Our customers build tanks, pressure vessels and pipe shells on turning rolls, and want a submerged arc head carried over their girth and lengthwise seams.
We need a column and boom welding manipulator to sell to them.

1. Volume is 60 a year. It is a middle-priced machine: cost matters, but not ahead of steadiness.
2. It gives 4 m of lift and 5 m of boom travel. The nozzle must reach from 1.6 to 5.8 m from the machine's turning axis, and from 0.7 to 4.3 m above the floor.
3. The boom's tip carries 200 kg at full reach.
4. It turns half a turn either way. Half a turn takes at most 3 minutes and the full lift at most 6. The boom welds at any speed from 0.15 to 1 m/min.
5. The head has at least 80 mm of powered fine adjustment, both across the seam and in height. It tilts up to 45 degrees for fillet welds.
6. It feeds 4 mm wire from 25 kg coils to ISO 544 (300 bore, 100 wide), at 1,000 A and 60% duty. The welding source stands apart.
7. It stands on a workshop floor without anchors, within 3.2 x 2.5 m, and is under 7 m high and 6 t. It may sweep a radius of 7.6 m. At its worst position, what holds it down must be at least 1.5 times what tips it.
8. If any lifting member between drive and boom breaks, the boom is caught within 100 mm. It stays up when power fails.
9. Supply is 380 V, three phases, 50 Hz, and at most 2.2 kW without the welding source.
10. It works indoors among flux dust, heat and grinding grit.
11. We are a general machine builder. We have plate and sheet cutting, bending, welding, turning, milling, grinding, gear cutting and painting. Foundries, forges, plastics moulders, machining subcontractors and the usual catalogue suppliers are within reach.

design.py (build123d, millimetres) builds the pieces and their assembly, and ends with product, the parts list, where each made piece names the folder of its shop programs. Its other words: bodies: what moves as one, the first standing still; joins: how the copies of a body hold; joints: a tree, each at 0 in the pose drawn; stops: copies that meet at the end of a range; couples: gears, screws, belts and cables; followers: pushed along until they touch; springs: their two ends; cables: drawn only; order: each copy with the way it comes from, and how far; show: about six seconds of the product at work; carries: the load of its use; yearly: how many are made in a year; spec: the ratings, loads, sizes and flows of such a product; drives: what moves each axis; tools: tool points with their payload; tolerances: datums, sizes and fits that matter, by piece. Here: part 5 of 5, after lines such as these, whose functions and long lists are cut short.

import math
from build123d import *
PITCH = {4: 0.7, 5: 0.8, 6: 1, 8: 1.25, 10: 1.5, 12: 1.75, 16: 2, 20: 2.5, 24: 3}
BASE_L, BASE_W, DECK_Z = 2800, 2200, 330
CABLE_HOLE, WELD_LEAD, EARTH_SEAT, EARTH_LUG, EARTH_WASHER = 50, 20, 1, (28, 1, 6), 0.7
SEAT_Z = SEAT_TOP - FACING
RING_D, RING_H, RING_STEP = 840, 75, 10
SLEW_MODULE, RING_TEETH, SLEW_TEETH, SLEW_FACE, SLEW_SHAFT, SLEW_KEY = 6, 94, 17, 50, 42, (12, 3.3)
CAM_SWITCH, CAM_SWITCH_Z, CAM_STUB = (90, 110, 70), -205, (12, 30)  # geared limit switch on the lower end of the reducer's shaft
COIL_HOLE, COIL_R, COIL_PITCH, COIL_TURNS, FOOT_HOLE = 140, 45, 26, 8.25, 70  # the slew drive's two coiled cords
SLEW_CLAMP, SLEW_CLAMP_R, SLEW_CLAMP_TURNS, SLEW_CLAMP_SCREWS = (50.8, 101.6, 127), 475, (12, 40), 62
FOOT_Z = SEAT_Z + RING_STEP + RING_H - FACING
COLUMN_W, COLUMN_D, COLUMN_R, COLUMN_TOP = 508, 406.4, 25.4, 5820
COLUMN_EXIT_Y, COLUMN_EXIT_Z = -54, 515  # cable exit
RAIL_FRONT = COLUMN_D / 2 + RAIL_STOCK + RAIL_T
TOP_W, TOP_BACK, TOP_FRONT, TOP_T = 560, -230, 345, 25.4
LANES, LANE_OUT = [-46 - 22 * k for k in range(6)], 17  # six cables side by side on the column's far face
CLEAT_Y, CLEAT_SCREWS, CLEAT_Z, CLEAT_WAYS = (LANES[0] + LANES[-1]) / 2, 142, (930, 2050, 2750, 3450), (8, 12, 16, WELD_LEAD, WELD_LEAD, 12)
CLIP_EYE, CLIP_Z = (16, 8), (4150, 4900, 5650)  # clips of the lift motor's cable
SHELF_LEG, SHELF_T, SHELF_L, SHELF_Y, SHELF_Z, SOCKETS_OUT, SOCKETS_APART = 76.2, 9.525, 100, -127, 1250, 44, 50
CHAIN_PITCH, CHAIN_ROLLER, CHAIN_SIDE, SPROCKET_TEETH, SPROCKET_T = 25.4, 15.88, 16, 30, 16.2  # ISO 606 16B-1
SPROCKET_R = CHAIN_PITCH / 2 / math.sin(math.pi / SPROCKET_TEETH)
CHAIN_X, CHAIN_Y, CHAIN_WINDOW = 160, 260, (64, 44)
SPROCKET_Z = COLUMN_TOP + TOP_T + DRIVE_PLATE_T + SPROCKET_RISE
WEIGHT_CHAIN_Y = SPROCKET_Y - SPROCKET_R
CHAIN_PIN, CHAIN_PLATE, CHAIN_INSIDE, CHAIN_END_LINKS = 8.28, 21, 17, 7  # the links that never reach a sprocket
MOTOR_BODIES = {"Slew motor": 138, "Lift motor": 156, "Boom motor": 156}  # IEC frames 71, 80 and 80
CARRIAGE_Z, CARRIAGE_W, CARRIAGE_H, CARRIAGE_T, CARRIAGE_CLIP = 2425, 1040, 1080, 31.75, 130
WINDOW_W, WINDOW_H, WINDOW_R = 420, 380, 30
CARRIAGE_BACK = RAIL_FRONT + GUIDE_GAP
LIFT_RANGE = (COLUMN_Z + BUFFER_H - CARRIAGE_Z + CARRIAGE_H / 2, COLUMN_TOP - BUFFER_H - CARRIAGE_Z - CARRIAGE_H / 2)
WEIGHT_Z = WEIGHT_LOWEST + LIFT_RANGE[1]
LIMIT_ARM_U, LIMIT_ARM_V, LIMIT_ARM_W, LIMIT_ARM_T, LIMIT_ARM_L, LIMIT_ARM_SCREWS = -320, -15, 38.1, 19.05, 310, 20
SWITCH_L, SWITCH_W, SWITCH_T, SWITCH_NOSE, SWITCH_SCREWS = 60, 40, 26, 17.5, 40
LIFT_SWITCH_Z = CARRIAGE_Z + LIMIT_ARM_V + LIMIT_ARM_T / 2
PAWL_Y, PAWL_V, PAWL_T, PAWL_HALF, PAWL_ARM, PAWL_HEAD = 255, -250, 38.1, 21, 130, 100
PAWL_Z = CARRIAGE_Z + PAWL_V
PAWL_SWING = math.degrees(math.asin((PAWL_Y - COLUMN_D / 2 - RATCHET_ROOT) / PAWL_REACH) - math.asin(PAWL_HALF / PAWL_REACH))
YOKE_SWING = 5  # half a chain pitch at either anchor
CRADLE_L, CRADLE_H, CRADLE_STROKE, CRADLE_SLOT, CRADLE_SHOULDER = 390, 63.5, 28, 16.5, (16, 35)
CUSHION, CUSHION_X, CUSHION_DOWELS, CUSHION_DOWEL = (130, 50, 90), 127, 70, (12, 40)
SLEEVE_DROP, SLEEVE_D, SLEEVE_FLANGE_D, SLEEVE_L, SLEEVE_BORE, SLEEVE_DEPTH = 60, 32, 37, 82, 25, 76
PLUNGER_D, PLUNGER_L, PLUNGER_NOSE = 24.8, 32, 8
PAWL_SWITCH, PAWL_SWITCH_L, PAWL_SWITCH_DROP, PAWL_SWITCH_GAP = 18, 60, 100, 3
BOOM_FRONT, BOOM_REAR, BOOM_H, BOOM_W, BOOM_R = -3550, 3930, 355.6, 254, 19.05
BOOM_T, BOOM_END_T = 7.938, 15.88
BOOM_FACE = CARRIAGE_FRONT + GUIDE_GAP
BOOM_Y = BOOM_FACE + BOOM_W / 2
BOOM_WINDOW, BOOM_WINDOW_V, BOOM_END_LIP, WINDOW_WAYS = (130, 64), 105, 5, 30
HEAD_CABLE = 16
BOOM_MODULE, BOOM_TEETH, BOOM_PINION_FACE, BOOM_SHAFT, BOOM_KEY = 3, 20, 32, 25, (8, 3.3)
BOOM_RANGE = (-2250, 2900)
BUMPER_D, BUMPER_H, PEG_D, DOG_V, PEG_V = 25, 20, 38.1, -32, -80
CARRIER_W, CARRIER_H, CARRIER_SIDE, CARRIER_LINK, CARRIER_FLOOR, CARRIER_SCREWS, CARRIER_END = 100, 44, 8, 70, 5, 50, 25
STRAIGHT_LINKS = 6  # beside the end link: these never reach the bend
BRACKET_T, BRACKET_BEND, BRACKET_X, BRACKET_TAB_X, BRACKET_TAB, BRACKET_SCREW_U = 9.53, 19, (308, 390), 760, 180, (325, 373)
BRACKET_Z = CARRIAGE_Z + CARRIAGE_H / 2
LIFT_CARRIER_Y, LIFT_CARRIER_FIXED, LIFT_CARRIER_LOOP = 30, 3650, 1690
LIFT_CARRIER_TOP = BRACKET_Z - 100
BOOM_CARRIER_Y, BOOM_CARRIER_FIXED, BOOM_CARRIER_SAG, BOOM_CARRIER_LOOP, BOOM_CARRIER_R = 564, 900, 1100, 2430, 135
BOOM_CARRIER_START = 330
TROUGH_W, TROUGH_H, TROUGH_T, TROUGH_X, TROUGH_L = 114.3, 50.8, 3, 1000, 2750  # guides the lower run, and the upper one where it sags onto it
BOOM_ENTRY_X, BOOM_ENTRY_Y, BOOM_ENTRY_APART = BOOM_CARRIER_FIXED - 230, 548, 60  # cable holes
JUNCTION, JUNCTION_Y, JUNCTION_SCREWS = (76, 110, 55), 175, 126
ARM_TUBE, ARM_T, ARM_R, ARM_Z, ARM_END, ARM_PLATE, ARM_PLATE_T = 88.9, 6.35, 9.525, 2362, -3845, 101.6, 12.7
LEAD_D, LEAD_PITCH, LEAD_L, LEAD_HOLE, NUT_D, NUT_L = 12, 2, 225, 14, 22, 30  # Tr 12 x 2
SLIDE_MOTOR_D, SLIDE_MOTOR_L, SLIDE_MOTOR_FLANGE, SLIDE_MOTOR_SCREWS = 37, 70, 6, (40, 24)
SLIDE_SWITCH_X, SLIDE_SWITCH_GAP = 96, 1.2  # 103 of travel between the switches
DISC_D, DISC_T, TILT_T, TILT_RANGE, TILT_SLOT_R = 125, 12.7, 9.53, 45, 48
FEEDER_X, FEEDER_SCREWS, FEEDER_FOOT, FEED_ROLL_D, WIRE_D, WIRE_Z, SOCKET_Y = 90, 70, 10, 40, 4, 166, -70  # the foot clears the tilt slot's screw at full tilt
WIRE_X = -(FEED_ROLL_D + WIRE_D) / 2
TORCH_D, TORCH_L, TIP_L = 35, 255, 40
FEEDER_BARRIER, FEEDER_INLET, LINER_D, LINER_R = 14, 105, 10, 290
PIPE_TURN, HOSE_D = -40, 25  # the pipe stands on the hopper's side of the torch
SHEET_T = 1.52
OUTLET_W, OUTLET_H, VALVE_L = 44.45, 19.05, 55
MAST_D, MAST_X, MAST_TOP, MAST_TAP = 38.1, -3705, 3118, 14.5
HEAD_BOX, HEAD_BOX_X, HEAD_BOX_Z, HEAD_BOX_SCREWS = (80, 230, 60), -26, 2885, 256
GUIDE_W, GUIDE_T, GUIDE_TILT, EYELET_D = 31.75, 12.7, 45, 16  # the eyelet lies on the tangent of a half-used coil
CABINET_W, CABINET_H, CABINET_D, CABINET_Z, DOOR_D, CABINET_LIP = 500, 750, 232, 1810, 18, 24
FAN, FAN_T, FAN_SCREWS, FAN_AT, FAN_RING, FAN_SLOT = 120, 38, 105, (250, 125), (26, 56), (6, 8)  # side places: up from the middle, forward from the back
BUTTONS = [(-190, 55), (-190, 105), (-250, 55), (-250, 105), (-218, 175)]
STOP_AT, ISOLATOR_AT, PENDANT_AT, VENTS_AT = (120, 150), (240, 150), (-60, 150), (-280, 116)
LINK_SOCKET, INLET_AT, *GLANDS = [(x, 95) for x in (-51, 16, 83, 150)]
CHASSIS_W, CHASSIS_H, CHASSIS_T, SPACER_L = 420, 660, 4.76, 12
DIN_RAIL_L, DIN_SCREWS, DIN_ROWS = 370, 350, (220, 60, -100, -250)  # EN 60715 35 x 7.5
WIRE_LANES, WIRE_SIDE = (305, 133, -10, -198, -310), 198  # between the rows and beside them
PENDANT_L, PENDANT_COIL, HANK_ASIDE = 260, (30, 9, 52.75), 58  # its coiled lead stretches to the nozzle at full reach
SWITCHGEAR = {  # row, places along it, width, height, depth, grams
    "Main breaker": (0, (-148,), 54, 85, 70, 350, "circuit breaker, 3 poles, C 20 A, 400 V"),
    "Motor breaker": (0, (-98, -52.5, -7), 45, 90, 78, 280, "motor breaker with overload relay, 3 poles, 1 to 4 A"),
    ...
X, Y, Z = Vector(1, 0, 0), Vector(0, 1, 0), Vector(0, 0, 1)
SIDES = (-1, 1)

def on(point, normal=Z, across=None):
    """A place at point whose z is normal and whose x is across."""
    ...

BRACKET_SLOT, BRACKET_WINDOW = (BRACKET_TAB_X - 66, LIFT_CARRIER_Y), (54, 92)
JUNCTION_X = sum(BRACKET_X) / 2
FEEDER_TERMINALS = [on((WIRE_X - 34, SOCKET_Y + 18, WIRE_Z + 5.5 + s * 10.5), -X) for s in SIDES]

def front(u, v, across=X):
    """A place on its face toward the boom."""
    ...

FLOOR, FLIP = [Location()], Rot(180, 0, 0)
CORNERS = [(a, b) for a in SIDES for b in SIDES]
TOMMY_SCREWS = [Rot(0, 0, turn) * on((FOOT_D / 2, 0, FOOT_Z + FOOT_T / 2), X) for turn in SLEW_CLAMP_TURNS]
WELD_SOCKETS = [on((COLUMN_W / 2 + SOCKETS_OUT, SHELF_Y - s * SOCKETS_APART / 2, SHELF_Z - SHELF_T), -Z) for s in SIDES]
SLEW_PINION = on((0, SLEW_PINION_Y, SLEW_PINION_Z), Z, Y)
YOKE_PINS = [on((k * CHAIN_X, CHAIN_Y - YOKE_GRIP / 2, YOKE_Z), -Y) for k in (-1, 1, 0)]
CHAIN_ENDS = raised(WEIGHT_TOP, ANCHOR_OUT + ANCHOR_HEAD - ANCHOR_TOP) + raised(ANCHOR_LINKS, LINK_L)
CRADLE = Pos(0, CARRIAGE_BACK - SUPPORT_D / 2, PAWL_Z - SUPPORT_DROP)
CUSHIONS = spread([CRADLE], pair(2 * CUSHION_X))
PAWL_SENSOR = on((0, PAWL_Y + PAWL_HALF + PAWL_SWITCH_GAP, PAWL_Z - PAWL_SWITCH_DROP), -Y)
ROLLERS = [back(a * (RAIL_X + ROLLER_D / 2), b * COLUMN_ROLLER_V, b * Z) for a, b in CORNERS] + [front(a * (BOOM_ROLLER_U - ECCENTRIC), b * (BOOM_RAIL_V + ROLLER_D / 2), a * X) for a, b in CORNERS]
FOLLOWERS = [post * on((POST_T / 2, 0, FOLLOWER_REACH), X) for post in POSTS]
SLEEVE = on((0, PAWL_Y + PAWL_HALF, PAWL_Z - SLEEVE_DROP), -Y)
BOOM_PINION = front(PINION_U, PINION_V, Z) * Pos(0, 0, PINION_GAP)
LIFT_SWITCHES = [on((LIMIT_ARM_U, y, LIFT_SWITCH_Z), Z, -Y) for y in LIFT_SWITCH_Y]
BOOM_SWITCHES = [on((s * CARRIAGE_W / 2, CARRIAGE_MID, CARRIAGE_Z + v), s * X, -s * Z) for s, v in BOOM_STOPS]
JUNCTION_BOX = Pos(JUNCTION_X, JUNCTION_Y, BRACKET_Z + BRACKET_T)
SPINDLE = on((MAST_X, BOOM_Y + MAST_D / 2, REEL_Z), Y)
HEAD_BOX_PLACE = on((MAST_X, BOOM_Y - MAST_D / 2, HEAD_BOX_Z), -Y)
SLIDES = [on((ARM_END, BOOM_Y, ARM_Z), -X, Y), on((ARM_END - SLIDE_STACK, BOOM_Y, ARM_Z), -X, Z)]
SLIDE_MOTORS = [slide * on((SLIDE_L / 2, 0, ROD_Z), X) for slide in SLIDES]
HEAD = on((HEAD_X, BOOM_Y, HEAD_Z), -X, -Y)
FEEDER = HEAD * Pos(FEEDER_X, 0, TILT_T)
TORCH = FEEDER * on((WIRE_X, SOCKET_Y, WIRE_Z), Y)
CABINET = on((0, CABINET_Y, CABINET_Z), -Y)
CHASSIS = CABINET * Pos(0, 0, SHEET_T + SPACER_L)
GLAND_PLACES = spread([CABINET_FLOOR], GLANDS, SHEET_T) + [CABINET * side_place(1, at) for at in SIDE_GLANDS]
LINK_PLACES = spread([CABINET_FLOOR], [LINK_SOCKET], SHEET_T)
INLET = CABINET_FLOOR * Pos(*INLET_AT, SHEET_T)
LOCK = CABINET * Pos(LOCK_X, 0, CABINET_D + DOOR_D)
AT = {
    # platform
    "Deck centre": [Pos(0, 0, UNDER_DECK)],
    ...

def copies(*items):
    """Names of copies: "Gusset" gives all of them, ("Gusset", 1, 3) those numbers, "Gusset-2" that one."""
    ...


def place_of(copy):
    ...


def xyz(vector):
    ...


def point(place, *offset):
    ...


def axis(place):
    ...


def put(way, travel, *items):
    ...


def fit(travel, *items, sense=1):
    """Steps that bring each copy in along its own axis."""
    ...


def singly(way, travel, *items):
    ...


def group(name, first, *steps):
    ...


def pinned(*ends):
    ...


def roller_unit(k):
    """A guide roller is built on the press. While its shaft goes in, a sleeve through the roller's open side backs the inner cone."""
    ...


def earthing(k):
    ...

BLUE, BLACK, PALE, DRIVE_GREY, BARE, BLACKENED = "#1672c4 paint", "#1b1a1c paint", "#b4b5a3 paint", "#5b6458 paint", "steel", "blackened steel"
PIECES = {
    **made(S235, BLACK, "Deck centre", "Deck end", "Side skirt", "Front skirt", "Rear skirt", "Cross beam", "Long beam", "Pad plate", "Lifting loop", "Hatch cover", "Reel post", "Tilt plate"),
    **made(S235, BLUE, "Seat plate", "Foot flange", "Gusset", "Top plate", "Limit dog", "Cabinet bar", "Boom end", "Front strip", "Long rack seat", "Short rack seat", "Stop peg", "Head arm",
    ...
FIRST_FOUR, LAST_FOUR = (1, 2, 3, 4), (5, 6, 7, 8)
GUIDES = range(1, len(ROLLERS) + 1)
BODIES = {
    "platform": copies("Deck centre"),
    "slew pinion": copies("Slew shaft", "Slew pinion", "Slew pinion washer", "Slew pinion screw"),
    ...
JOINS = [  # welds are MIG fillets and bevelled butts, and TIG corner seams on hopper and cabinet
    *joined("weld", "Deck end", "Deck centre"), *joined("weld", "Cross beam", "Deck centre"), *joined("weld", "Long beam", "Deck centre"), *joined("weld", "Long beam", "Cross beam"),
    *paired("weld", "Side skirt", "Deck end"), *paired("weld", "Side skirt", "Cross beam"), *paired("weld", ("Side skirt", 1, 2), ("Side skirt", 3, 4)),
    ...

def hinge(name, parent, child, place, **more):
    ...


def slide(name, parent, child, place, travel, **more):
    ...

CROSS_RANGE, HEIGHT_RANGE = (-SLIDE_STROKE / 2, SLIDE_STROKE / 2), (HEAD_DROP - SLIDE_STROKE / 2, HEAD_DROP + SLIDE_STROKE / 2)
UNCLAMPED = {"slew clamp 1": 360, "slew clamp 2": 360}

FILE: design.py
JOINTS = [
    hinge("slew", "platform", "column", Pos(0, 0, SEAT_Z + RING_H / 2), range=[-180, 180], after=UNCLAMPED),
    *[hinge(name, "platform", name, place, range=[0, 360 * math.ceil((SLEW_CLAMP[0] + 2) / PITCH[20])], comes_out=True) | {"type": "screw", "pitch": PITCH[20]} for name, place in zip(UNCLAMPED, TOMMY_SCREWS)],
    hinge("slew pinion", "platform", "slew pinion", SLEW_PINION),
    slide("lift", "column", "carriage", Pos(0, RAIL_FRONT, CARRIAGE_Z), LIFT_RANGE),
    hinge("sprockets", "column", "sprockets", AT["Lift shaft"][0]),
    slide("counterweight", "column", "counterweight", Pos(0, 0, WEIGHT_Z), (-LIFT_RANGE[1], -LIFT_RANGE[0])),
    *[hinge(f"roller {k}", "carriage", f"roller {k}", AT["Guide roller"][k - 1]) for k in GUIDES],
    *[hinge(f"back roller {k}", "carriage", f"back roller {k}", FOLLOWERS[k - 1]) for k in GUIDES],
    slide("cradle", "carriage", "cradle", CRADLE, (0, CRADLE_STROKE), holds_by="load"),
    hinge("pawl", "cradle", "pawl", on((0, PAWL_Y, PAWL_Z), -X), range=[0, PAWL_SWING], holds_by="load"),
    hinge("yoke", "pawl", "yoke", YOKE_PINS[2], range=[-YOKE_SWING, YOKE_SWING], holds_by="load"),
    *[hinge(f"anchor link {k}", "yoke", f"anchor link {k}", YOKE_PINS[k - 1], range=[-YOKE_SWING, YOKE_SWING], holds_by="load") for k in (1, 2)],
    slide("plunger", "carriage", "plunger", SLEEVE, (0, 9)),
    slide("boom", "carriage", "boom", on((0, BOOM_FACE, CARRIAGE_Z), X), BOOM_RANGE),
    hinge("boom pinion", "carriage", "boom pinion", BOOM_PINION),
    hinge("reel", "boom", "reel", SPINDLE, holds_by=["Reel spindle-1", "Reel spider-1"]),
    slide("cross slide", "boom", "cross saddle", SLIDE_MOTORS[0], CROSS_RANGE),
    hinge("cross screw", "boom", "cross screw", SLIDE_MOTORS[0]),
    slide("height slide", "cross saddle", "height saddle", SLIDE_MOTORS[1], HEIGHT_RANGE),
    hinge("height screw", "cross saddle", "height screw", SLIDE_MOTORS[1]),
    hinge("tilt", "height saddle", "head", HEAD, range=[-TILT_RANGE, TILT_RANGE], holds_by=["Tilt plate-1", "Tilt disc-1"]),
    hinge("wire feed", "head", "feed roll", FEEDER),
    hinge("lock", "door", "lock", LOCK, holds_by=["Lock barrel-1", "Lock spindle-1"]),
    hinge("door", "column", "door", AT["Hinge socket half"][0], range=[0, 206], after={"lock": 90}),  # it opens until it meets the pendant
]

MM_A_DEGREE = math.pi / 180
TRACKS = [("lift", f"Column rail-{1 + (a > 0)}") for a, _ in CORNERS] + [("boom", f"Long boom rail-{1 + (b > 0)}") for _, b in CORNERS]
COUPLES = [
    {"follows": "slew pinion", "drive": "slew", "ratio": RING_TEETH / SLEW_TEETH, "between": ["Slew pinion-1", "Inner ring-1"]},
    # the chains mesh with both sprockets; they are drawn as cables that pass over the column's head
    {"follows": "sprockets", "drive": "lift", "ratio": 1 / (SPROCKET_R * MM_A_DEGREE), "cable": True},
    {"follows": "counterweight", "drive": "lift", "ratio": -1, "cable": True},
    {"follows": "boom pinion", "drive": "boom", "ratio": 1 / (BOOM_MODULE * BOOM_TEETH / 2 * MM_A_DEGREE), "between": ["Boom pinion-1", "Long rack-1"]},
    {"follows": "cross screw", "drive": "cross slide", "ratio": -360 / LEAD_PITCH, "between": ["Lead screw-1", "Lead nut-1"]},
    {"follows": "height screw", "drive": "height slide", "ratio": -360 / LEAD_PITCH, "between": ["Lead screw-2", "Lead nut-2"]},
    # the back rollers run with play, and turn only while a rail leans on them
    *[{"follows": f"roller {k}", "drive": drive, "between": [f"Guide roller-{k}", rail], "friction": True} for k, (drive, rail) in enumerate(TRACKS, 1)],
]

ORDER = [  # a bar props the counterweight and a crane holds the carriage until the chains lie over the sprockets and are pinned to the yoke
    *group("platform", ["Deck centre"], put(-X, 50, "Deck end-1"), put(X, 50, "Deck end-2"), put(-Z, 50, "Cross beam"), put(-Z, 320, "Long beam"),
           singly(-Y, 50, ("Side skirt", 1, 3)), singly(Y, 50, ("Side skirt", 2, 4)), fit(50, "Front skirt", "Rear skirt"), put(-Z, 150, "Pad plate"), put(Z, 30, "Lifting loop"),
           put(Z, 60, "Seat dowel"), earthing(1),
           group("slew drive", ["Slew reducer", "Slew motor", "Slew shaft", "Slew switch"], fit(70, "Slew pinion"), fit(20, "Slew pinion washer"), fit(40, "Slew pinion screw")), put(-Z, 450, "@slew drive"),
           [{"put": [copy], "path": [[0, 0, -32], [math.copysign(230, place_of(copy).position.X), 0, 0]]} for copy in copies("Slew drive screw")],
           *[group(f"pad {k}", [("Levelling pad", k)], put(Z, 100, ("Pad nut", k))) + put(-Z, 180, f"@pad {k}") for k in FIRST_FOUR]),
    *group("counterweight", ["Counterweight"], fit(30, "Guide shoe"), fit(40, "Shoe sleeve"), fit(60, "Shoe screw"),
           *[group(f"anchor {k}", [("Chain anchor", k)], put(-Z, 100, ("Anchor nut", k))) + put(Z, 100, f"@anchor {k}") for k in (1, 2)], pinned(1, 2)),
    *group("ring", ["Seat plate"], put(Z, 50, "Outer ring", "Inner ring"), fit(120, "Outer ring screw")),
    *group("column", ["Column tube"], put(Y, 50, "Column rail"), singly(Y, 60, "Ratchet strip"), fit(60, ("Limit dog", 1, 2)), put(-Y, 50, "Cabinet bar"), put(X, 50, "Socket shelf"),
           put(-Z, 50, "Foot flange"),
           put(-X, 150, ("Gusset", 1, 2)), put(X, 150, ("Gusset", 3, 4)), put(-Y, 150, ("Gusset", 5, 6)), put(Z, 50, "Top plate"), fit(30, "Lift buffer", "Grommet"),
           put(Z, 5500, "Weight buffer"), put(-Z, 50, "Foot grommet"), fit(50, "Welding socket"), put(-Z, 50, "@ring"), fit(130, "Inner ring screw")),
    *group("lift drive", ["Lift reducer", "Lift motor", "Lift shaft"], fit(70, "Sprocket"), fit(20, "Sprocket washer"), fit(50, "Sprocket screw")),
    *group("pawl", ["Pawl"], put(X, 50, "Pawl bush")),
    *group("cradle", ["Cradle beam"], put(Z, 30, "Pawl support"), put(Z, 40, "Buffer dowel"), put(Z, 40, "Arrester buffer"), put(-Y, 80, "@pawl"), put(X, 120, "Pawl pin"), fit(30, "Pin screw"),
           fit(30, "Chain yoke"), put(Z, 80, "Anchor link"), fit(60, "Yoke pin"), fit(15, "Yoke clip")),
    *[step for k in GUIDES for step in roller_unit(k)],
    *group("carriage", ["Carriage plate"], *[put(axis(ROLLERS[k - 1]), 110, f"@roller {k}") for k in GUIDES], fit(70, "Shaft washer"), fit(60, "Shaft nut"), fit(40, "Shaft lock nut"),
           fit(100, "Plunger sleeve"), fit(100, "Pawl spring"), fit(50, "Plunger"), put(-Y, 120, "@cradle"), fit(20, "Support washer"), fit(70, "Support screw"), fit(80, "Buffer abutment"), fit(80, "Abutment screw"),
           put(Y, 70, "Pawl switch"), fit(30, "Pawl switch nut"),
           put(-Y, 120, "Boom reducer", "Boom motor", "Boom shaft"), fit(60, "Boom drive screw"), fit(50, "Boom pinion"), fit(20, "Boom pinion washer"), fit(40, "Boom pinion screw"),
           fit(30, "Stop lug"), fit(60, "Lug screw"), fit(30, "Boom buffer"), fit(30, "Limit arm"), fit(60, "Limit arm screw"), fit(30, "Limit switch"), fit(50, "Switch screw"),
           put(Z, 150, "Carrier bracket"), fit(40, "Bracket screw"), fit(30, "Junction box", "Bracket grommet"), fit(30, ("Box screw", 1, 2))),
    *[step for k in GUIDES for step in group(f"post {k}", [("Roller post", k)], fit(60, ("Follower stud", k), ("Follower ring", k)), fit(30, ("Follower nut", k)))],
    *group("boom", ["Front boom tube"], put(X, 50, "Rear boom tube"), *[singly(s * Z, 60, ("Short boom rail", k), ("Long boom rail", k)) for k, s in ((1, -1), (2, 1))],
           singly(-Y, 30, "Front strip", "Long rack seat", "Short rack seat"), fit(60, "Limit dog-3", "Stop peg"), put(-X, 30, "Boom end-1"), put(X, 30, "Boom end-2"), put(-X, 30, "Head arm"), put(-X, 30, "Arm plate"),
           put(Z, 30, "Carrier trough"), fit(30, "Reel post"), fit(30, "Boom grommet", "Window grommet"), singly(-Y, 50, "Long rack", "Short rack"), fit(50, "Rack screw")),
    *[step for k, four in ((1, FIRST_FOUR), (2, LAST_FOUR)) for step in group(f"saddle {k}", [("Saddle", k)], fit(40, ("Saddle bush", *four), ("Lead nut", k), sense=-1),
                                                                                    fit(40, ("Nut screw", k)))],
    *group("hopper", ["Hopper side"], put(-X, 120, "Hopper end-1"), put(X, 120, "Hopper end-2"), put(Z, 20, "Hopper top"), put(-Z, 20, "Hopper outlet"), put(Y, 30, "Hopper stay"),
           put(-Z, 30, "Flux valve")),
    *group("torch", ["Contact tube"], put(-Z, 30, "Contact tip"), put(-Z, 220, "Pipe clamp"), put(-Z, 260, "Flux pipe"), fit(30, "Clamp screw")),
    *group("chassis", ["Chassis"], fit(20, "Top-hat rail"), fit(20, "Rail screw"), singly(-Y, 30, *SWITCHGEAR)),
    *group("cabinet", ["Cabinet shell"], put(Z, 30, "Cabinet roof"), put(-Z, 30, "Cabinet floor"), put(X, 30, "Hinge pin half"), fit(60, "Cable gland", "Link socket"), fit(25, "Gland nut"),
           fit(50, "Supply inlet"), fit(30, "Inlet screw"), fit(20, "Inlet nut"),
           fit(60, "Push button"), fit(45, "Button nut"), earthing(2)),
    *group("door", ["Cabinet door"], put(X, 30, "Hinge socket half"), fit(40, "Lock barrel", "Lock spindle"), fit(40, "Panel nut-3"), put(Y, 20, "Lock tongue"), fit(20, "Lock screw"), earthing(3)),
    *group("pendant", ["Pendant"], fit(20, "Pot magnet", sense=-1)),
    {"put": ["@platform"]}, *put(Z, 200, "@column"), *fit(70, "Seat screw"), *fit(30, "Slew clamp"), *fit(170, "Slew clamp screw"), *fit(80, "Tommy screw"),
    *fit(20, "Hatch cover"), *fit(30, "Hatch screw"), *put(Z, 2400, "@counterweight"), *put(Z, 30, "Drive plate"), *fit(50, "Drive plate screw"),
    *put(Z, 60, "@lift drive"), *fit(70, "Lift drive screw"), *put(Y, 400, "@carriage"), *pinned(3, 4),
    *[step for k in FIRST_FOUR for step in put(-Y, 560, f"@post {k}")], *fit(80, ("Post screw", *range(1, 9))), *put(Y, 300, "@boom"),
    *[step for k in LAST_FOUR for step in put(Y, 340, f"@post {k}")], *fit(70, ("Post screw", *range(9, 17))),
    *fit(20, "Wire guide"), *fit(40, "Wire guide screw", "Wire eyelet"), *fit(30, "Head box"), *fit(30, ("Box screw", 3, 4)),
    *put(Y, 60, "Reel spindle", "Reel spider", "Reel flange", "Reel nut", "Reel rim"),
    *[step for k, four in ((1, FIRST_FOUR), (2, LAST_FOUR)) for step in (
        fit(30, ("Slide frame", k)) + fit(50, ("Mount screw", *four)) + fit(50, ("Slide switch", 2 * k - 1, 2 * k)) + fit(20, ("Slide switch nut", 2 * k - 1, 2 * k))
        + put(-X, 70, f"@saddle {k}") + fit(265, ("Guide rod", 2 * k - 1, 2 * k), sense=-1) + fit(20, ("Rod screw", 2 * k - 1, 2 * k))
        + fit(255, ("Slide motor", k), ("Lead screw", k)) + fit(30, ("Slide motor screw", *four)))],
    *fit(30, "Insulator stud"), *fit(30, "Insulator"), *fit(20, "Tilt disc"), *fit(40, ("Mount screw", 9, 10, 11, 12)), *fit(20, "Tilt plate"), *fit(20, "Tilt washer"),
    *fit(40, "Tilt screw", "Tilt stop screw"), *fit(30, "Wire feeder", "Feeder insulator", "Feeder head", "Feed roll"), *fit(120, "Feeder screw"), *fit(25, "Head screw"), *put(-Z, 40, "@torch"), *put(Z, 260, "@hopper"),
    *fit(30, "Stay screw"),
    *put(-Y, 50, "@cabinet"), *fit(260, "Chassis spacer"), *put(-Y, 260, "@chassis"), *fit(60, "Cabinet screw"), *fit(60, "Stop button", "Isolator"), *fit(48, ("Panel nut", 1, 2)),
    {"put": ["Fan-1"], "path": [[25, 0, 0], [0, -200, 0]]}, *fit(30, "Fan screw"), *put(X, 30, "@pendant"), *put(Z, 30, "@door"), *fit(15, "Hinge washer"), *fit(20, "Hinge screw"),
    *fit(20, "Hole plug", "Cable clip", "Cable cleat", "Carrier run", "Carrier end"), *fit(50, "Clip screw", "Cleat screw", "Carrier screw"),
]


def cable(diameter, *legs, finish="black rubber", radius=None):
    """A cable along straight runs with rounded corners. Each leg is a body and the corners that it carries; a corner's fourth number is its radius."""
    corners = [(body, Vector(*tuple(p)[:3]), (*p, radius or 3.5 * diameter)[3]) for body, *points in legs for p in points]
    runs = [b[1] - a[1] for a, b in zip(corners, corners[1:])]
    ways = [run.normalized() for run in runs]
    turns = [0, *[math.radians(a.get_angle(b)) for a, b in zip(ways, ways[1:])], 0]
    wants = [bend * math.tan(turn / 2) for (_, _, bend), turn in zip(corners, turns)]
    shares = [1, *[min(1, run.length / max(a + b, 1)) for run, a, b in zip(runs, wants, wants[1:])], 1]
    through = []
    for k, (body, at, _) in enumerate(corners):
        before, after, back_off = ways[max(k - 1, 0)], ways[min(k, len(ways) - 1)], wants[k] * min(shares[k:k + 2])
        middle = [(at + (after - before).normalized() * back_off * math.tan(turns[k] / 4), (before + after).normalized())] if turns[k] > 0.8 else []
        for place, way in [(at - before * back_off, before), *middle, (at + after * back_off, after)]:
            if not through or (place - Vector(*through[-1][1])).length > 1:
                through.append([body, xyz(place), xyz(way)])
    return {"d": diameter, "finish": finish, "through": through}


def coiled(lead, bodies, place, radius, pitch, turns, tail):
    """A coiled cord between two cables: it starts on the place's +x and winds down its z, half of it carried by each body."""
    steps, helix = round(4 * turns), []
    for k in range(steps + 1):
        at = place * Rot(0, 0, 90 * k) * Pos(radius, 0, -pitch * k / 4)
        helix.append([bodies[2 * k > steps], point(at), xyz((at.y_axis.direction * (2 * math.pi * radius) - at.z_axis.direction * pitch).normalized())])
    return {**lead, "through": lead["through"] + helix + tail["through"]}


def out_of(place, lead, *offset):
    """Two corners: a cable's end at place, and a straight lead along the place's z."""
    end = place * Pos(*offset) if offset else place
    return [point(end), point(end, 0, 0, lead)]


def into(place, lead, *offset):
    return out_of(place, lead, *offset)[::-1]


def lift_chain(x):
    """A row of a 16B-1 roller chain's side plates between its two ends, round the sprocket's pitch circle"""
    over = [(x, y, SPROCKET_Z + SPROCKET_R, SPROCKET_R) for y in (CHAIN_Y, WEIGHT_CHAIN_Y)]
    weight, carriage = (end.position.Z + CHAIN_END_LINKS * CHAIN_PITCH for end in CHAIN_ENDS[::2])
    return cable(CHAIN_SIDE, ("carriage", (x, CHAIN_Y, carriage)), ("column", *over), ("counterweight", (x, WEIGHT_CHAIN_Y, weight)), finish=BLACKENED)


def lift_carrier(across, outward=0, band=False):
    """The way through the carrier that hangs beside the column, from its fixed end; a side band runs only where the links bend.
    The bight is drawn on the carriage, though it moves half as far"""
    fixed, moving, y = (COLUMN_W + CARRIER_H) / 2 - outward, BRACKET_TAB_X - CARRIER_H / 2 + outward, LIFT_CARRIER_Y + across
    bend, back_off = (moving - fixed) / 2, band * (STRAIGHT_LINKS + 1) * CARRIER_LINK
    return [("column", (fixed, y, LIFT_CARRIER_FIXED - back_off)),
            ("carriage", *[(x, y, LIFT_CARRIER_LOOP - bend, bend) for x in (fixed, moving)], (moving, y, LIFT_CARRIER_TOP - back_off))]


def boom_carrier(across, outward=0, band=False):
    """The way through the carrier that lies on the boom, from its end on the carriage.
    The bight is drawn on the carriage, though it follows the boom by half its travel"""
    lower, upper = CARRIAGE_Z + (BOOM_H + CARRIER_H) / 2 + TROUGH_T - outward, BRACKET_Z + BRACKET_T + CARRIER_H / 2 + outward
    bend, y = BOOM_CARRIER_R + outward, BOOM_CARRIER_Y + across
    bight = [(BOOM_CARRIER_LOOP + bend, y, z, bend) for z in (lower + 2 * bend, lower)]
    return [("carriage", (BOOM_CARRIER_START + band * (STRAIGHT_LINKS + 1) * CARRIER_LINK, y, upper), (BOOM_CARRIER_SAG, y, upper, 3000), *bight),
            ("boom", (BOOM_CARRIER_FIXED + band * CARRIER_LINK, y, lower))]


def in_cabinet(x, y, z):
    return point(CHASSIS, x, y, CHASSIS_T + z)


def terminal(copy, side, depth, along=0):
    """A unit's upper (1) or lower (-1) terminals, and the wiring lane in front of them, in the chassis' coordinates."""
    name, _, number = copy.rpartition("-")
    row, places, _, height, *_ = SWITCHGEAR[name]
    x = places[int(number) - 1] + along
    return [(x, DIN_ROWS[row] + side * height / 2, depth), (x, WIRE_LANES[row + (side < 0)], depth)]


def wire(start, end, diameter=5):
    """A bundle inside the cabinet, along the lanes between the rows and up the nearer side."""
    side = math.copysign(WIRE_SIDE, start[-1][0] + end[-1][0])
    riser = [(side, *lane[1:]) for lane in (start[-1], end[-1])] if start[-1][1] != end[-1][1] else []
    return cable(diameter, ("column", *[in_cabinet(*p) for p in (*start, *riser, *end[::-1])]), finish="dark grey plastic")


def link(depth, first, first_side, second, second_side):
    """A bundle between two units, from the terminals that lie farthest apart."""
    along = math.copysign(6, place_of(second).position.X - place_of(first).position.X)
    return wire(terminal(first, first_side, depth, -along), terminal(second, second_side, depth, along), 4)


def on_wall(side, at, reach, lane):
    """The back of a button or fan on a side wall, and the lane that it is wired from."""
    x, y, z = side * (CABINET_W / 2 - reach), at[0], at[1] - SHEET_T - SPACER_L - CHASSIS_T
    return [(x, y, z), (side * (WIRE_SIDE - 15), y, z), (side * (WIRE_SIDE - 15), WIRE_LANES[lane], z)]


def from_floor(gland, depth):
    """From the terminal strip out through a gland in the cabinet's floor."""
    start = terminal("Terminal strip-1", -1, depth, 0.9 * GLANDS[gland][0])[0]
    return [in_cabinet(*start), in_cabinet(start[0], start[1] - 30, depth), point(GLAND_PLACES[gland], 0, 0, -30)]


def from_side(gland, offset, lane, along):
    """From the terminal strip through a gland in the far wall, round the column's corner and up a lane."""
    place = GLAND_PLACES[len(GLANDS) + gland] * Pos(0, offset)
    inside, outside, start = Vector(*point(place, 0, 0, -65)), Vector(*point(place, 0, 0, 95)), terminal("Terminal strip-1", -1, 30, along)[0]
    return [in_cabinet(*start), in_cabinet(along, WIRE_LANES[-1] - 20, 30), in_cabinet(CABINET_W / 2 - 65, WIRE_LANES[-1] - 20, 40), inside, outside, (outside.X, LANES[lane], outside.Z),
            (FACE_X, LANES[lane], CLEAT_Z[1] - 100)]


def to_slew_drive(diameter, lane, level, turn, *tail):
    """From a gland in the cabinet's floor round the column's corner, down a lane, in over the foot and down through it; a coil on the slew axis takes the twist."""
    (x, y, _), start = point(GLAND_PLACES[lane]), Pos(0, 0, DECK_Z) * Rot(0, 0, turn)
    drop, way_in = point(start, 12, -12, 0)[:2], COLUMN_EXIT_Y + 8 - 16 * lane
    lead = cable(diameter, ("column", *from_floor(lane, 28), (x, y, level), (FACE_X + 55, -COLUMN_D / 2 - 30, level), (FACE_X + 55, LANES[lane], level), (FACE_X, LANES[lane], SHELF_Z - 90),
                            (FACE_X, LANES[lane], CLEAT_Z[0] - 60), (FACE_X + 45, way_in, COLUMN_EXIT_Z + 130), (FACE_X + 45, way_in, COLUMN_EXIT_Z), (COLUMN_W / 2 - 60, way_in, COLUMN_EXIT_Z),
                            (*drop, COLUMN_EXIT_Z), (*drop, FOOT_Z)))
    leave = start * Rot(0, 0, 360 * COIL_TURNS) * Pos(COIL_R, 0, -COIL_PITCH * COIL_TURNS)
    return coiled(lead, ("column", "platform"), start, COIL_R, COIL_PITCH, COIL_TURNS, cable(diameter, ("platform", point(leave, 0, 15, -1), point(leave, 0, 50, -4), *tail)))


def to_carriage(lane, across, rise):
    """From a lane over into the lift carrier, through it, and up through the bracket's slot."""
    y, top = LIFT_CARRIER_Y + across, LIFT_CARRIER_FIXED + 20 + rise
    return [("column", (FACE_X, LANES[lane], top), ((COLUMN_W + CARRIER_H) / 2, y, top)), *lift_carrier(across),
            ("carriage", (BRACKET_SLOT[0] + 10, y, BRACKET_Z - 10), (BRACKET_SLOT[0] + 10, y, BRACKET_Z + 30 + rise))]

def to_boom_tip(side):
    """Across the carriage's top, through the boom carrier, along the boom's floor and out of its window; three cables lie at sides -1, 0 and 1."""
    across, run = 24 * side, BRACKET_Z + BRACKET_T + CARRIER_H / 2
    x, y, turn = BOOM_CARRIER_START - 115 - across, BOOM_CARRIER_Y + across, BOOM_CARRIER_Y - 170 - across
    floor, window = CARRIAGE_Z - BOOM_H / 2 + BOOM_T + WELD_LEAD / 2 + 1, (BOOM_Y + WINDOW_WAYS * side, CARRIAGE_Z + BOOM_WINDOW_V)
    entry = (BOOM_ENTRY_X + (0, 8, -11)[1 - side], BOOM_ENTRY_Y + (1 if side > 0 else -1) * BOOM_ENTRY_APART / 2)
    return [("carriage", (BRACKET_TAB_X - 160 - across, turn, run + 80), (x, turn, run + 20), (x, y, run)), *boom_carrier(across),
            ("boom", (*entry, CARRIAGE_Z + BOOM_H / 2 + 75), (*entry, floor), (BOOM_FRONT + 600, window[0], floor), (BOOM_FRONT + 150, *window), (BOOM_FRONT - 60, *window))]


def switch_lead(switch, slot):
    return out_of(switch * on((0, SWITCH_NOSE - SWITCH_W - 10, SWITCH_T / 2), -Y), 30 + 8 * slot)


def to_junction(slot, *way):
    """A limit switch's lead, along the back of the carriage to the junction box."""
    y, z = JUNCTION_Y + 40 - 10 * slot, BRACKET_Z + BRACKET_T + JUNCTION[2] / 2
    return cable(6, ("carriage", *way, (BRACKET_X[1] + 70, y, CROSSING - 8 * slot), (BRACKET_X[1] + 70, y, z),
                     (JUNCTION_X + JUNCTION[0] / 2, y, z)))


def across_carriage(x, z, slot):
    return [(x, CARRIAGE_BACK - 6, z), (x, CARRIAGE_BACK - 6, CROSSING - 8 * slot), (BRACKET_X[1] + 70, CARRIAGE_BACK - 6, CROSSING - 8 * slot)]


def from_head_box(slot, z):
    place = HEAD_BOX_PLACE * on((HEAD_BOX_X - 20 + 8 * (slot % 4), -HEAD_BOX[1] / 2, 44 + 8 * (slot // 4)), -Y)
    return ("boom", *out_of(place, HEAD_BOX_Z - HEAD_BOX[1] / 2 - z))


FACE_X, CROSSING = COLUMN_W / 2 + LANE_OUT, CARRIAGE_Z + 390
UNDER_CABINET = CABINET_Z - CABINET_H / 2 - 28
SLEW_BOX, LIFT_BOX, BOOM_BOX = (AT[name][0] * Pos(0, body / 2 + 42, -0.2 * body - 50) for name, body in MOTOR_BODIES.items())
SWITCH_TAILS = [switch * Pos(0, 0, -30) * FLIP for switch in AT["Slide switch"]]
LUG_ENDS, EARTH_WIRE = [lug * on((EARTH_LUG[0], 0, EARTH_LUG[2] / 2), X) for lug in AT["Earth lug"]], "#9db82e plastic"
PANEL_LINKS = [  # from, its upper or lower terminals, to, its terminals
    ("Main breaker-1", -1, "Contactor-1", 1), ("Main breaker-1", -1, "Transformer-1", 1), ("Transformer-1", 1, "Power supply-1", 1),
    ("Contactor-1", -1, "Motor breaker-1", 1), ("Motor breaker-1", 1, "Motor breaker-2", 1), ("Motor breaker-2", 1, "Motor breaker-3", 1),
    *[(f"Motor breaker-{k}", -1, f"Inverter-{k}", 1) for k in (1, 2, 3)], ("Motor breaker-1", -1, "Contactor-3", 1), ("Contactor-3", -1, "Brake rectifier-1", 1),
    ("Power supply-1", -1, "Fuse block-1", 1), ("Fuse block-1", -1, "Safety relay-1", 1), ("Fuse block-1", -1, "Controller-1", 1), ("Fuse block-1", -1, "Contactor-2", 1),
    ("Safety relay-1", -1, "Contactor-1", -1), ("Safety relay-1", -1, "Contactor-2", -1), ("Inverter-1", 1, "Contactor-3", -1),
    ("Contactor-2", -1, "Motor driver-1", 1), ("Motor driver-1", 1, "Motor driver-2", 1), ("Motor driver-2", 1, "Motor driver-3", 1),
    ("Controller-1", -1, "Motor driver-1", 1), ("Controller-1", -1, "Inverter-3", 1), ("Inverter-3", 1, "Inverter-2", 1), ("Inverter-2", 1, "Inverter-1", 1),
]
PANEL_OUTPUTS = {"Inverter-1": -100, "Inverter-2": -24, "Inverter-3": -8, "Controller-1": -140, "Motor driver-1": 45, "Motor driver-2": 82, "Motor driver-3": 104, "Safety relay-1": 114,
                 "Brake rectifier-1": 132, "Fuse block-1": 140}
EYELET_TAIL, LINER_INLET = AT["Wire eyelet"][0] * Pos(0, 0, -GUIDE_T) * FLIP, FEEDER * on((WIRE_X, FEEDER_INLET - 10, WIRE_Z), Y)
LINER_CREST = Vector(*point(EYELET_TAIL, 0, 0, 15 + LINER_R * math.tan(math.radians(GUIDE_TILT / 2))))
PENDANT_HANK = Pos(*point(GLAND_PLACES[-1], 0, HANK_ASIDE, 110)) * Rot(0, 0, 180)
CABLES = [
    *[lift_chain(a * CHAIN_X + b * (SPROCKET_T + CHAIN_SIDE + 1) / 2) for a, b in CORNERS],
    # the side bands of both cable carriers
    *[cable(CARRIER_H / 2, *carrier(a * (CARRIER_W - CARRIER_H / 2) / 2, b * CARRIER_H / 4, True), finish="black plastic") for carrier in (lift_carrier, boom_carrier) for a, b in CORNERS],
    # slew limit switch and slew motor
    to_slew_drive(8, 0, UNDER_CABINET - 30, 270, *into(AT["Slew switch"][0] * on((0, -CAM_SWITCH[1] / 2 - 10, -CAM_SWITCH[2] / 2), -Y), 50)),
    to_slew_drive(12, 1, UNDER_CABINET - 48, 90, (-COIL_R, -200, point(SLEW_BOX, 0, -18, 0)[2]), *into(SLEW_BOX * on((0, -18, -45), -Z), 120)),
    # lift motor and brake
    cable(12, ("column", *from_side(1, 6, 5, 105), (FACE_X, LANES[5], CLEAT_Z[-1] + 100), *[(COLUMN_W / 2 + CLIP_EYE[1], LANES[5], z) for z in (CLIP_Z[0] - 100, CLIP_Z[-1] + 50)],
                (TOP_W / 2 + 20, LANES[5], COLUMN_TOP - 20), (TOP_W / 2 + 20, -30, COLUMN_TOP + 110), (TOP_W / 2 + 20, -30, point(LIFT_BOX, 0, -18, 0)[2]),
                *into(LIFT_BOX * on((0, -18, -45), -Z), 60))),
    # boom motor, limit switches
    cable(12, ("column", *from_side(1, -6, 1, 90)), *to_carriage(1, -26, 45), ("carriage", (*point(BOOM_BOX)[:2], BRACKET_Z + 75), point(BOOM_BOX))),
    cable(8, ("column", *from_side(0, 8, 0, 75)), *to_carriage(0, -37, 30), ("carriage", *into(JUNCTION_BOX * on((JUNCTION[0] / 2, -35, JUNCTION[2] / 2), X), 70))),
    *[to_junction(k, *switch_lead(switch, k), *across_carriage(LIMIT_ARM_U - 62.5 - 8 * k, LIFT_SWITCH_Z + SWITCH_T / 2, k)) for k, switch in enumerate(LIFT_SWITCHES)],
    to_junction(2, *switch_lead(BOOM_SWITCHES[0], 2), (135 - CARRIAGE_W / 2, CARRIAGE_BACK - 62, CARRIAGE_Z + 90), *across_carriage(140 - CARRIAGE_W / 2, CARRIAGE_Z + 170, 2)),
    to_junction(3, *switch_lead(BOOM_SWITCHES[1], 3), *[(CARRIAGE_W / 2 + SWITCH_T / 2, 100, z) for z in (CARRIAGE_Z + PEG_V, CROSSING - 80)]),
    to_junction(4, *out_of(PAWL_SENSOR * Pos(0, 0, -PAWL_SWITCH_L) * FLIP, 24), point(PAWL_SENSOR, 60, 0, -PAWL_SWITCH_L - 24),
                *[point(front(u, v), 0, 0, 4) for u, v in ((120, PAWL_V - PAWL_SWITCH_DROP), (WINDOW_W / 2 - 15, PAWL_V - PAWL_SWITCH_DROP), (WINDOW_W / 2 - 15, -110))],
                *across_carriage(WINDOW_W / 2 - 15, CARRIAGE_Z - 60, 4)),
    # head cable and the two welding leads
    cable(HEAD_CABLE, ("column", *from_side(0, -4, 2, 60)), *to_carriage(2, -11, 62), *to_boom_tip(-1), ("boom", *into(HEAD_BOX_PLACE * on((HEAD_BOX_X + 2, -HEAD_BOX[1] / 2, 25), -Y), 310))),
    *[cable(WELD_LEAD, ("column", *out_of(socket * Pos(0, 0, -30) * FLIP, 30), (FACE_X, LANES[3 + k], SHELF_Z + 160)), *to_carriage(3 + k, 9 + 22 * k, 86 + 24 * k), *to_boom_tip(k),
            ("boom", (MAST_X - 40, BOOM_Y + 95 + 26 * k, ARM_Z + 140)), ("head", *into(FEEDER * FEEDER_TERMINALS[k], 220 + 26 * k))) for k, socket in enumerate(WELD_SOCKETS)],
    # the welding wire's insulating liner arches over the hopper, wider than the coil is wound
    cable(LINER_D, ("boom", point(EYELET_TAIL), LINER_CREST, (LINER_INLET.position.X - 35, BOOM_Y + 20, LINER_CREST.Z)), ("head", *into(LINER_INLET, 110)), radius=LINER_R, finish="#d2d2c8 plastic"),
    # slide motors, their switches, feeder motor
    cable(6, from_head_box(0, ARM_Z + 190), ("boom", (ARM_END + 40, BOOM_Y + 225, ARM_Z + 190), *into(SLIDE_MOTORS[0], 32, 0, 0, SLIDE_MOTOR_L))),
    cable(6, from_head_box(1, ARM_Z + 260), ("cross saddle", *into(SLIDE_MOTORS[1], 60, 0, 0, SLIDE_MOTOR_L))),
    *[cable(4, from_head_box(2 + k, ARM_Z + 150 - 8 * k), (body, *way, *into(SWITCH_TAILS[k], lead)))
      for k, (body, lead, *way) in enumerate([("boom", 30), ("boom", 30, (ARM_END + 47, BOOM_Y + SLIDE_SWITCH_X, ARM_Z + 100)),
                                              ("cross saddle", 85, (ARM_END + 37, BOOM_Y - 56, ARM_Z + 70), (ARM_END + 37, BOOM_Y - 56, ARM_Z - SLIDE_SWITCH_X)), ("cross saddle", 60)])],
    cable(8, from_head_box(6, ARM_Z + 220), ("cross saddle", (ARM_END - 80, BOOM_Y - 190, ARM_Z + 60)), ("head", *into(FEEDER * on((37, 0, 40), X), 60))),
    # flux hose, pendant; the hose is drawn up to its tails, though it is pushed over them and clipped
    cable(HOSE_D, ("head", *out_of(AT["Flux valve"][0] * FLIP, 55, 0, 0, VALVE_L), *into(AT["Flux pipe"][0], 55))),
    coiled(cable(8, ("column", *from_side(2, 0, 0, 45)[:4], point(PENDANT_HANK, PENDANT_COIL[0], -HANK_ASIDE, 0), point(PENDANT_HANK, PENDANT_COIL[0], -20, 0))), ("column", "column"), PENDANT_HANK, *PENDANT_COIL,
           cable(8, ("column", *[point(PENDANT_HANK, x, -PENDANT_COIL[0], -PENDANT_COIL[1] * PENDANT_COIL[2]) for x in (15, 76)], *into(AT["Pendant"][0] * on((-PENDANT_L / 2 - 20, 0, 28), -X), 40)))),
    # earth wires: platform, cabinet, door
    cable(5, ("platform", *out_of(LUG_ENDS[0], 32), *into(SLEW_BOX * on((45, -18, 0), X), 100)), finish=EARTH_WIRE),
    cable(5, ("column", *out_of(LUG_ENDS[1], 50), *[in_cabinet(*p) for p in terminal("Terminal strip-1", -1, 18, 140)[::-1]]), finish=EARTH_WIRE),
    cable(5, ("column", *[in_cabinet(*p) for p in terminal("Terminal strip-1", 1, 36, 146)], point(CABINET, 205, -200, CABINET_D - 60)),
          ("door", point(CABINET, 205, -350, CABINET_D - 30), *into(LUG_ENDS[2], 40)), finish=EARTH_WIRE),
    # inside the cabinet
    cable(10, ("column", *[in_cabinet(*p) for p in terminal("Terminal strip-1", -1, 22, INLET_AT[0])], *into(INLET * Pos(0, 0, -30) * FLIP, 35)), finish="dark grey plastic"),
    cable(6, ("column", *[in_cabinet(*p) for p in terminal("Terminal strip-1", -1, 28, LINK_SOCKET[0])], *into(LINK_PLACES[0] * Pos(0, 0, -20) * FLIP, 42)), finish="dark grey plastic"),
    cable(6, ("column", *[in_cabinet(*p) for p in (*terminal("Terminal strip-1", 1, 22, 125), (WIRE_SIDE - 15, WIRE_LANES[3], 22), *on_wall(1, ISOLATOR_AT, 45, 0)[1::-1])]), finish="dark grey plastic"),
    wire(on_wall(1, (ISOLATOR_AT[0] + 7, ISOLATOR_AT[1]), 45, 0), terminal("Main breaker-1", 1, 45), 6),
    wire(on_wall(1, STOP_AT, 45, 2), terminal("Safety relay-1", -1, 70), 4),
    wire(on_wall(-1, (FAN_AT[0] - FAN / 2 + 15, FAN_AT[1] - FAN / 2 + 8), FAN_T + SHEET_T, 1), terminal("Transformer-1", -1, 55), 4),
    *[wire(on_wall(-1, at, 32, 3 if at[0] < -200 else 2), terminal("Controller-1", -1, 50, 6 * k - 40), 3) for k, at in enumerate(BUTTONS)],
    *[link(14 + 5 * (k % 6), *ends) for k, ends in enumerate(PANEL_LINKS)],
    *[wire(terminal(unit, -1, 42), terminal("Terminal strip-1", 1, 30, along), 4) for unit, along in PANEL_OUTPUTS.items()],
]

product = {
    "name": "Column and boom welding manipulator, 4 x 5 m",
    "yearly": 60,
    "pieces": PIECES,
    "bodies": BODIES,
    "joins": JOINS,
    "joints": JOINTS,
    "couples": COUPLES,
    "followers": [{"joint": "plunger", "between": ["Plunger-1", "Pawl-1"], "toward": 1}],
    "springs": [
        {"copy": "Pawl spring-1", "from": ["carriage", point(SLEEVE, 0, 0, -SLEEVE_DEPTH)], "to": ["plunger", point(SLEEVE, 0, 0, -PLUNGER_L)]},
        *[{"copy": copy, "from": ["cradle", point(place)], "to": ["carriage", point(place, 0, 0, CUSHION[2])]} for copy, place in zip(copies("Arrester buffer"), CUSHIONS)],
    ],
    "stops": [
        {"joint": "lift", "at": LIFT_RANGE[0], "between": ["Carriage plate-1", "Lift buffer-1"]},
        {"joint": "lift", "at": LIFT_RANGE[1], "between": ["Carriage plate-1", "Lift buffer-3"]},
        {"joint": "boom", "at": BOOM_RANGE[0], "between": ["Stop peg-1", "Boom buffer-2"]},
        {"joint": "boom", "at": BOOM_RANGE[1], "between": ["Limit dog-3", "Boom buffer-1"]},
        *[{"joint": "cross slide", "at": end, "between": ["Saddle-1", "Slide frame-1"]} for end in CROSS_RANGE],
        *[{"joint": "height slide", "at": end, "between": ["Saddle-2", "Slide frame-2"]} for end in HEIGHT_RANGE],
        *[{"joint": "tilt", "at": s * TILT_RANGE, "between": ["Tilt plate-1", "Tilt stop screw-1"]} for s in SIDES],
        *[{"joint": "cradle", "at": end, "between": ["Support screw-1", "Carriage plate-1"]} for end in (0, CRADLE_STROKE)],
        *[{"joint": name, "at": 0, "between": [screw, "Foot flange-1"]} for name, screw in zip(UNCLAMPED, copies("Tommy screw"))],
        {"joint": "pawl", "at": 0, "between": ["Pawl-1", "Plunger sleeve-1"]},
        {"joint": "pawl", "at": PAWL_SWING, "between": ["Pawl-1", "Ratchet strip-1"]},
    ],
    "drives": [  # the reducers' rated torque, through pinion, sprockets or screw; inverters and drivers limit each to its peak
        {"joint": "slew", "by": ["Slew reducer-1", "Slew shaft-1"], "rated": 3300, "peak": 5000, "speed": 1.24},
        {"joint": "lift", "by": ["Lift reducer-1", "Lift shaft-1"], "rated": 11500, "peak": 17000, "speed": 15, "brake": True},
        {"joint": "boom", "by": ["Boom reducer-1", "Boom shaft-1"], "rated": 5000, "peak": 7500, "speed": 20},
        {"joint": "cross slide", "by": ["Slide motor-1", "Lead screw-1"], "rated": 1000, "peak": 1500, "speed": 3.3},
        {"joint": "height slide", "by": ["Slide motor-2", "Lead screw-2"], "rated": 1000, "peak": 1500, "speed": 3.3},
        {"joint": "wire feed", "by": ["Wire feeder-1", "Feed roll-1"], "rated": 20, "peak": 30, "speed": 190},
    ],
    "carries": [{"on": ["Arm plate-1"], "newtons": 2000}],
    "tools": [
        {"on": "Arm plate-1", "at": point(SLIDES[0]), "payload_kg": 200},  # the rated load at the boom's tip
        {"on": "Contact tip-1", "at": point(TORCH, 0, 0, -TORCH_L - TIP_L), "payload_kg": 10},
    ],
    # Rails: 380 V, 3 phases, 20 A from the inlet under the cabinet through isolator and main breaker; 230 V, 0.4 A from the transformer; 170 V, 1 A from the brake rectifier;
    #   24 V, 20 A from the power supply through the fuse block: 20 A for the motor drivers, 4 A for controller and coils, 2 A each for the switches and for pendant and head box;
    #   welding current, 44 V and 1000 A at 60% duty, from a source apart through two sockets and two 120 mm2 leads to the feeder's head.
    # Earth: inlet to the terminal strip, from there to cabinet and door, and as a core of each 380 V motor's cable (the slew cable's goes on to the platform's stud) and to the head box.
    #   Only the feeder's head, the contact tube and the wire are live. The 24 V feeder motor has no earth core; it floats with tilt plate and hopper between two insulations.
    # Lift motor, 1.6 A: motor breaker 1, inverter 1; its brake, 0.2 A: contactor 3, which that inverter closes once it has torque, and the rectifier; screened lift cable 7 x 1.5 mm2.
    # Slew motor, 0.8 A: motor breaker 2, inverter 2 with 2 s ramps, coiled cord 4 x 1.5 mm2. Boom motor, 2 A: motor breaker 3, inverter 3, screened boom cable 4 x 1.5 mm2.
    # Slide motors, 2.5 A each, and feeder motor, 6 A, 16.5 A together at peak: contactor 2, motor drivers 1 to 3, head cable 24 x 1 mm2 (two cores a pole for the feeder), head box.
    # Slide switches: controller inputs 1 to 4, head cable. Lift and boom limit switches: inputs 5 to 8 and, wired direct, their inverter's enable for that direction; junction box, limit cable.
    # Slew switch, by its coiled cord: two cams at 180 degrees to inputs 9 and 10, two at 185 in the stop circuit. Pawl switch: limit cable, input 11 and the lift's enable downward.
    # Push buttons: inputs 12 to 16. Pendant and head box, with their knobs and displays: RS-485 to the controller, which sets inverters and drivers, and the source through the link socket.
    # The controller runs only one of the three inverters at a time, which keeps the supply under 2.2 kW.
    # Stop buttons on cabinet, pendant and head box: safety relay, which drops contactors 1 and 2; all motors stop, the lift brake falls in, and the link socket stops arc and rolls. Fan, 0.1 A: transformer.
    "cables": CABLES,
    "order": ORDER,
    "tolerances": {"together": [["Deck centre", "Seat plate"]]},
    "show": [
        {"move": UNCLAMPED, "seconds": 0.3},
        {"move": {"slew": 30}, "seconds": 0.5},
        {"move": {"lift": 900}, "seconds": 0.5},
        {"move": {"boom": 1300}, "seconds": 0.5},
        {"move": {"slew": 0}, "seconds": 0.5},
        {"move": {"lift": -500, "cross slide": 40, "height slide": 70}, "seconds": 1},
        {"move": {"cross slide": -20, "height slide": 0, **dict.fromkeys(UNCLAMPED, 0)}, "seconds": 0.5},
        {"move": {"boom": -1500, "wire feed": 1440, "reel": 180}, "seconds": 2.5, "steady": True},
        {"move": {"lift": 0, "cross slide": 0}, "seconds": 0.5},
        {"move": {"boom": 0}, "seconds": 0.5},
    ],
    "spec": {
        "grams": 5000000,
        "volts": 380,
        "watts": 2200,
        "loads": [{"on": "Arm plate-1", "newtons": 2000, "way": [0, 0, -1], "at": point(SLIDES[0])}],
    },
}
